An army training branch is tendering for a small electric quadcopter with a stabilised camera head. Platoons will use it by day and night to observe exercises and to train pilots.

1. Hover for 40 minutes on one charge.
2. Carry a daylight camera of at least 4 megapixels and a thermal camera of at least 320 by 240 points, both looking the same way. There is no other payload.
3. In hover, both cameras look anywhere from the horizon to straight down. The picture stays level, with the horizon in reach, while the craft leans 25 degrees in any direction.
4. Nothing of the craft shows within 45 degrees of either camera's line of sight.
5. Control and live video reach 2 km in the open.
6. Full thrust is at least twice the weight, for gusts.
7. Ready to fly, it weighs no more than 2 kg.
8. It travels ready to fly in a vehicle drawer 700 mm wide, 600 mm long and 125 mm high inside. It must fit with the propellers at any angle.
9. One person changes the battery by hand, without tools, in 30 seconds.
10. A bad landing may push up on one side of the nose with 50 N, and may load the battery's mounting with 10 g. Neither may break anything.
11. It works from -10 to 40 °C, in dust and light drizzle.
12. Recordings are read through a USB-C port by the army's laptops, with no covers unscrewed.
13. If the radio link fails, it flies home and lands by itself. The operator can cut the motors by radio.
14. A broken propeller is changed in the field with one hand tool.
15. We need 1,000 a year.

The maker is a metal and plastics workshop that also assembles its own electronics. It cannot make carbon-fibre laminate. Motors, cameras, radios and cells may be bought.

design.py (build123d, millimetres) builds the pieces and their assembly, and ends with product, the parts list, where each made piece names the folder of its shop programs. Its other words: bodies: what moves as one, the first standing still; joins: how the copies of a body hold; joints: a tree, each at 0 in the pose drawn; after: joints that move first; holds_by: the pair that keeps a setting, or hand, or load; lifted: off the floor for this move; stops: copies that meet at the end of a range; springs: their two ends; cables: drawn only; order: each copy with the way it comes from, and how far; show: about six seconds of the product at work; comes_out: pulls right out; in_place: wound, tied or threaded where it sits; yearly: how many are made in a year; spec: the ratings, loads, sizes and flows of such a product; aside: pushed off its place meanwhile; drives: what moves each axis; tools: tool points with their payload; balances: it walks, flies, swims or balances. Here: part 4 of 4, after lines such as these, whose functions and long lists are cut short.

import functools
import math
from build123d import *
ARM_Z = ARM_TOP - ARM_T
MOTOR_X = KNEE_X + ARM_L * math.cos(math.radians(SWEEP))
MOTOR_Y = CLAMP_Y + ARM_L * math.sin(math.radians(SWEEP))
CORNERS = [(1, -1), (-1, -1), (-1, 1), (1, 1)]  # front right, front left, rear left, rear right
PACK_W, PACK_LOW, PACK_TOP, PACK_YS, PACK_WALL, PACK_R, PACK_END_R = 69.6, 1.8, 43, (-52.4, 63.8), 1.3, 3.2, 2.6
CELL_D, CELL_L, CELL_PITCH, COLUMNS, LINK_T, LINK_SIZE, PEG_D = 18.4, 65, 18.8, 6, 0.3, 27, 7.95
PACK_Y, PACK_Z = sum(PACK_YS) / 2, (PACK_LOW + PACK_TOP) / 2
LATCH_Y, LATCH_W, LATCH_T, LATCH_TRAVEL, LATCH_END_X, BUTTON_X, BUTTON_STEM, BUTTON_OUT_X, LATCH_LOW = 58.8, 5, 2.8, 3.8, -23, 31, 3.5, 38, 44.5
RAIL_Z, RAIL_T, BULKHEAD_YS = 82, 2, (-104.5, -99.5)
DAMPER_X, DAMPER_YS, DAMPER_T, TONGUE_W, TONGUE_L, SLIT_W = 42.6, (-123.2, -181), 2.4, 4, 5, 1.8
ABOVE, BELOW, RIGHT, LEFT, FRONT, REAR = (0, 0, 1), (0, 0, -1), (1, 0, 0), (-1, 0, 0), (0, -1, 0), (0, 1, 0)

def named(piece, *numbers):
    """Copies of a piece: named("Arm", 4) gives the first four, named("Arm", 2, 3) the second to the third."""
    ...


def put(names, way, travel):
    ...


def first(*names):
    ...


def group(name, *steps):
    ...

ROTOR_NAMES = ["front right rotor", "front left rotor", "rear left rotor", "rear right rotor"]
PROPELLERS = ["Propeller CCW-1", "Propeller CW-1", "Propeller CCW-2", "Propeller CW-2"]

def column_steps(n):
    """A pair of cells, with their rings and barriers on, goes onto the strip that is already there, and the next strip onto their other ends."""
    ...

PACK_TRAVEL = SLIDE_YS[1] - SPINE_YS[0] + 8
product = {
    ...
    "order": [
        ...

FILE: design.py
        put(PROPELLERS, BELOW, 20), put(named("Propeller washer", 4), BELOW, 12), put(named("Propeller nut", 4), BELOW, 12),
        group("battery",
              group("cells", first("Cell terminal-1"), *[step for n in range(1, COLUMNS + 1) for step in column_steps(n)]),
              group("lid", first("Pack case left-1"), put(named("Cell cushion", 3, 4), RIGHT, 40)),
              first("Pack case right-1"), put(named("Cell cushion", 2), LEFT, 40), put("@cells", LEFT, 70), put("Battery plug-1", LEFT, 20), put("Pack monitor-1", LEFT, 55),
              put("@lid", LEFT, 40), put(named("Landing pad", 4), BELOW, 5), put("Vent membrane-1", LEFT, 3)),
        {**put("@battery", REAR, PACK_TRAVEL), "aside": {"Latch-1": [-LATCH_TRAVEL, 0, 0]}},
    ],
    "show": [
        {"move": {name: 1440 for name in ROTOR_NAMES}, "seconds": 1.5, "steady": True},
        {"move": {**{name: 2880 for name in ROTOR_NAMES}, "gimbal pitch": -90}, "seconds": 1.5, "steady": True},
        {"move": {**{name: 3960 for name in ROTOR_NAMES}, "gimbal pitch": -35, "gimbal roll": 25}, "seconds": 1.1, "steady": True},
        {"move": {**{name: 5040 for name in ROTOR_NAMES}, "gimbal pitch": 30, "gimbal roll": -25}, "seconds": 1.1, "steady": True},
        {"move": {**{name: 5760 for name in ROTOR_NAMES}, "gimbal pitch": 0, "gimbal roll": 0}, "seconds": 0.8, "steady": True},
    ],
    "spec": {"grams": 1800, "volts": 21.6, "watts": 210, "run_hours": 0.67,
             "loads": [{"on": f"Arm-{n}", "newtons": 16, "way": list(ABOVE), "at": [sx * MOTOR_X, sy * MOTOR_Y, ARM_Z]} for n, (sx, sy) in enumerate(CORNERS, 1)]  # full thrust and a gust
             + [{"on": "Guard rail-1", "newtons": 50, "way": list(ABOVE), "at": [DAMPER_X, DAMPER_YS[1], RAIL_Z]},  # a landing on the nose
                {"on": "Pack case right-1", "newtons": 65, "way": list(BELOW), "at": [PACK_W / 4, PACK_Y, PACK_LOW]}]},  # the battery at 10 g
}
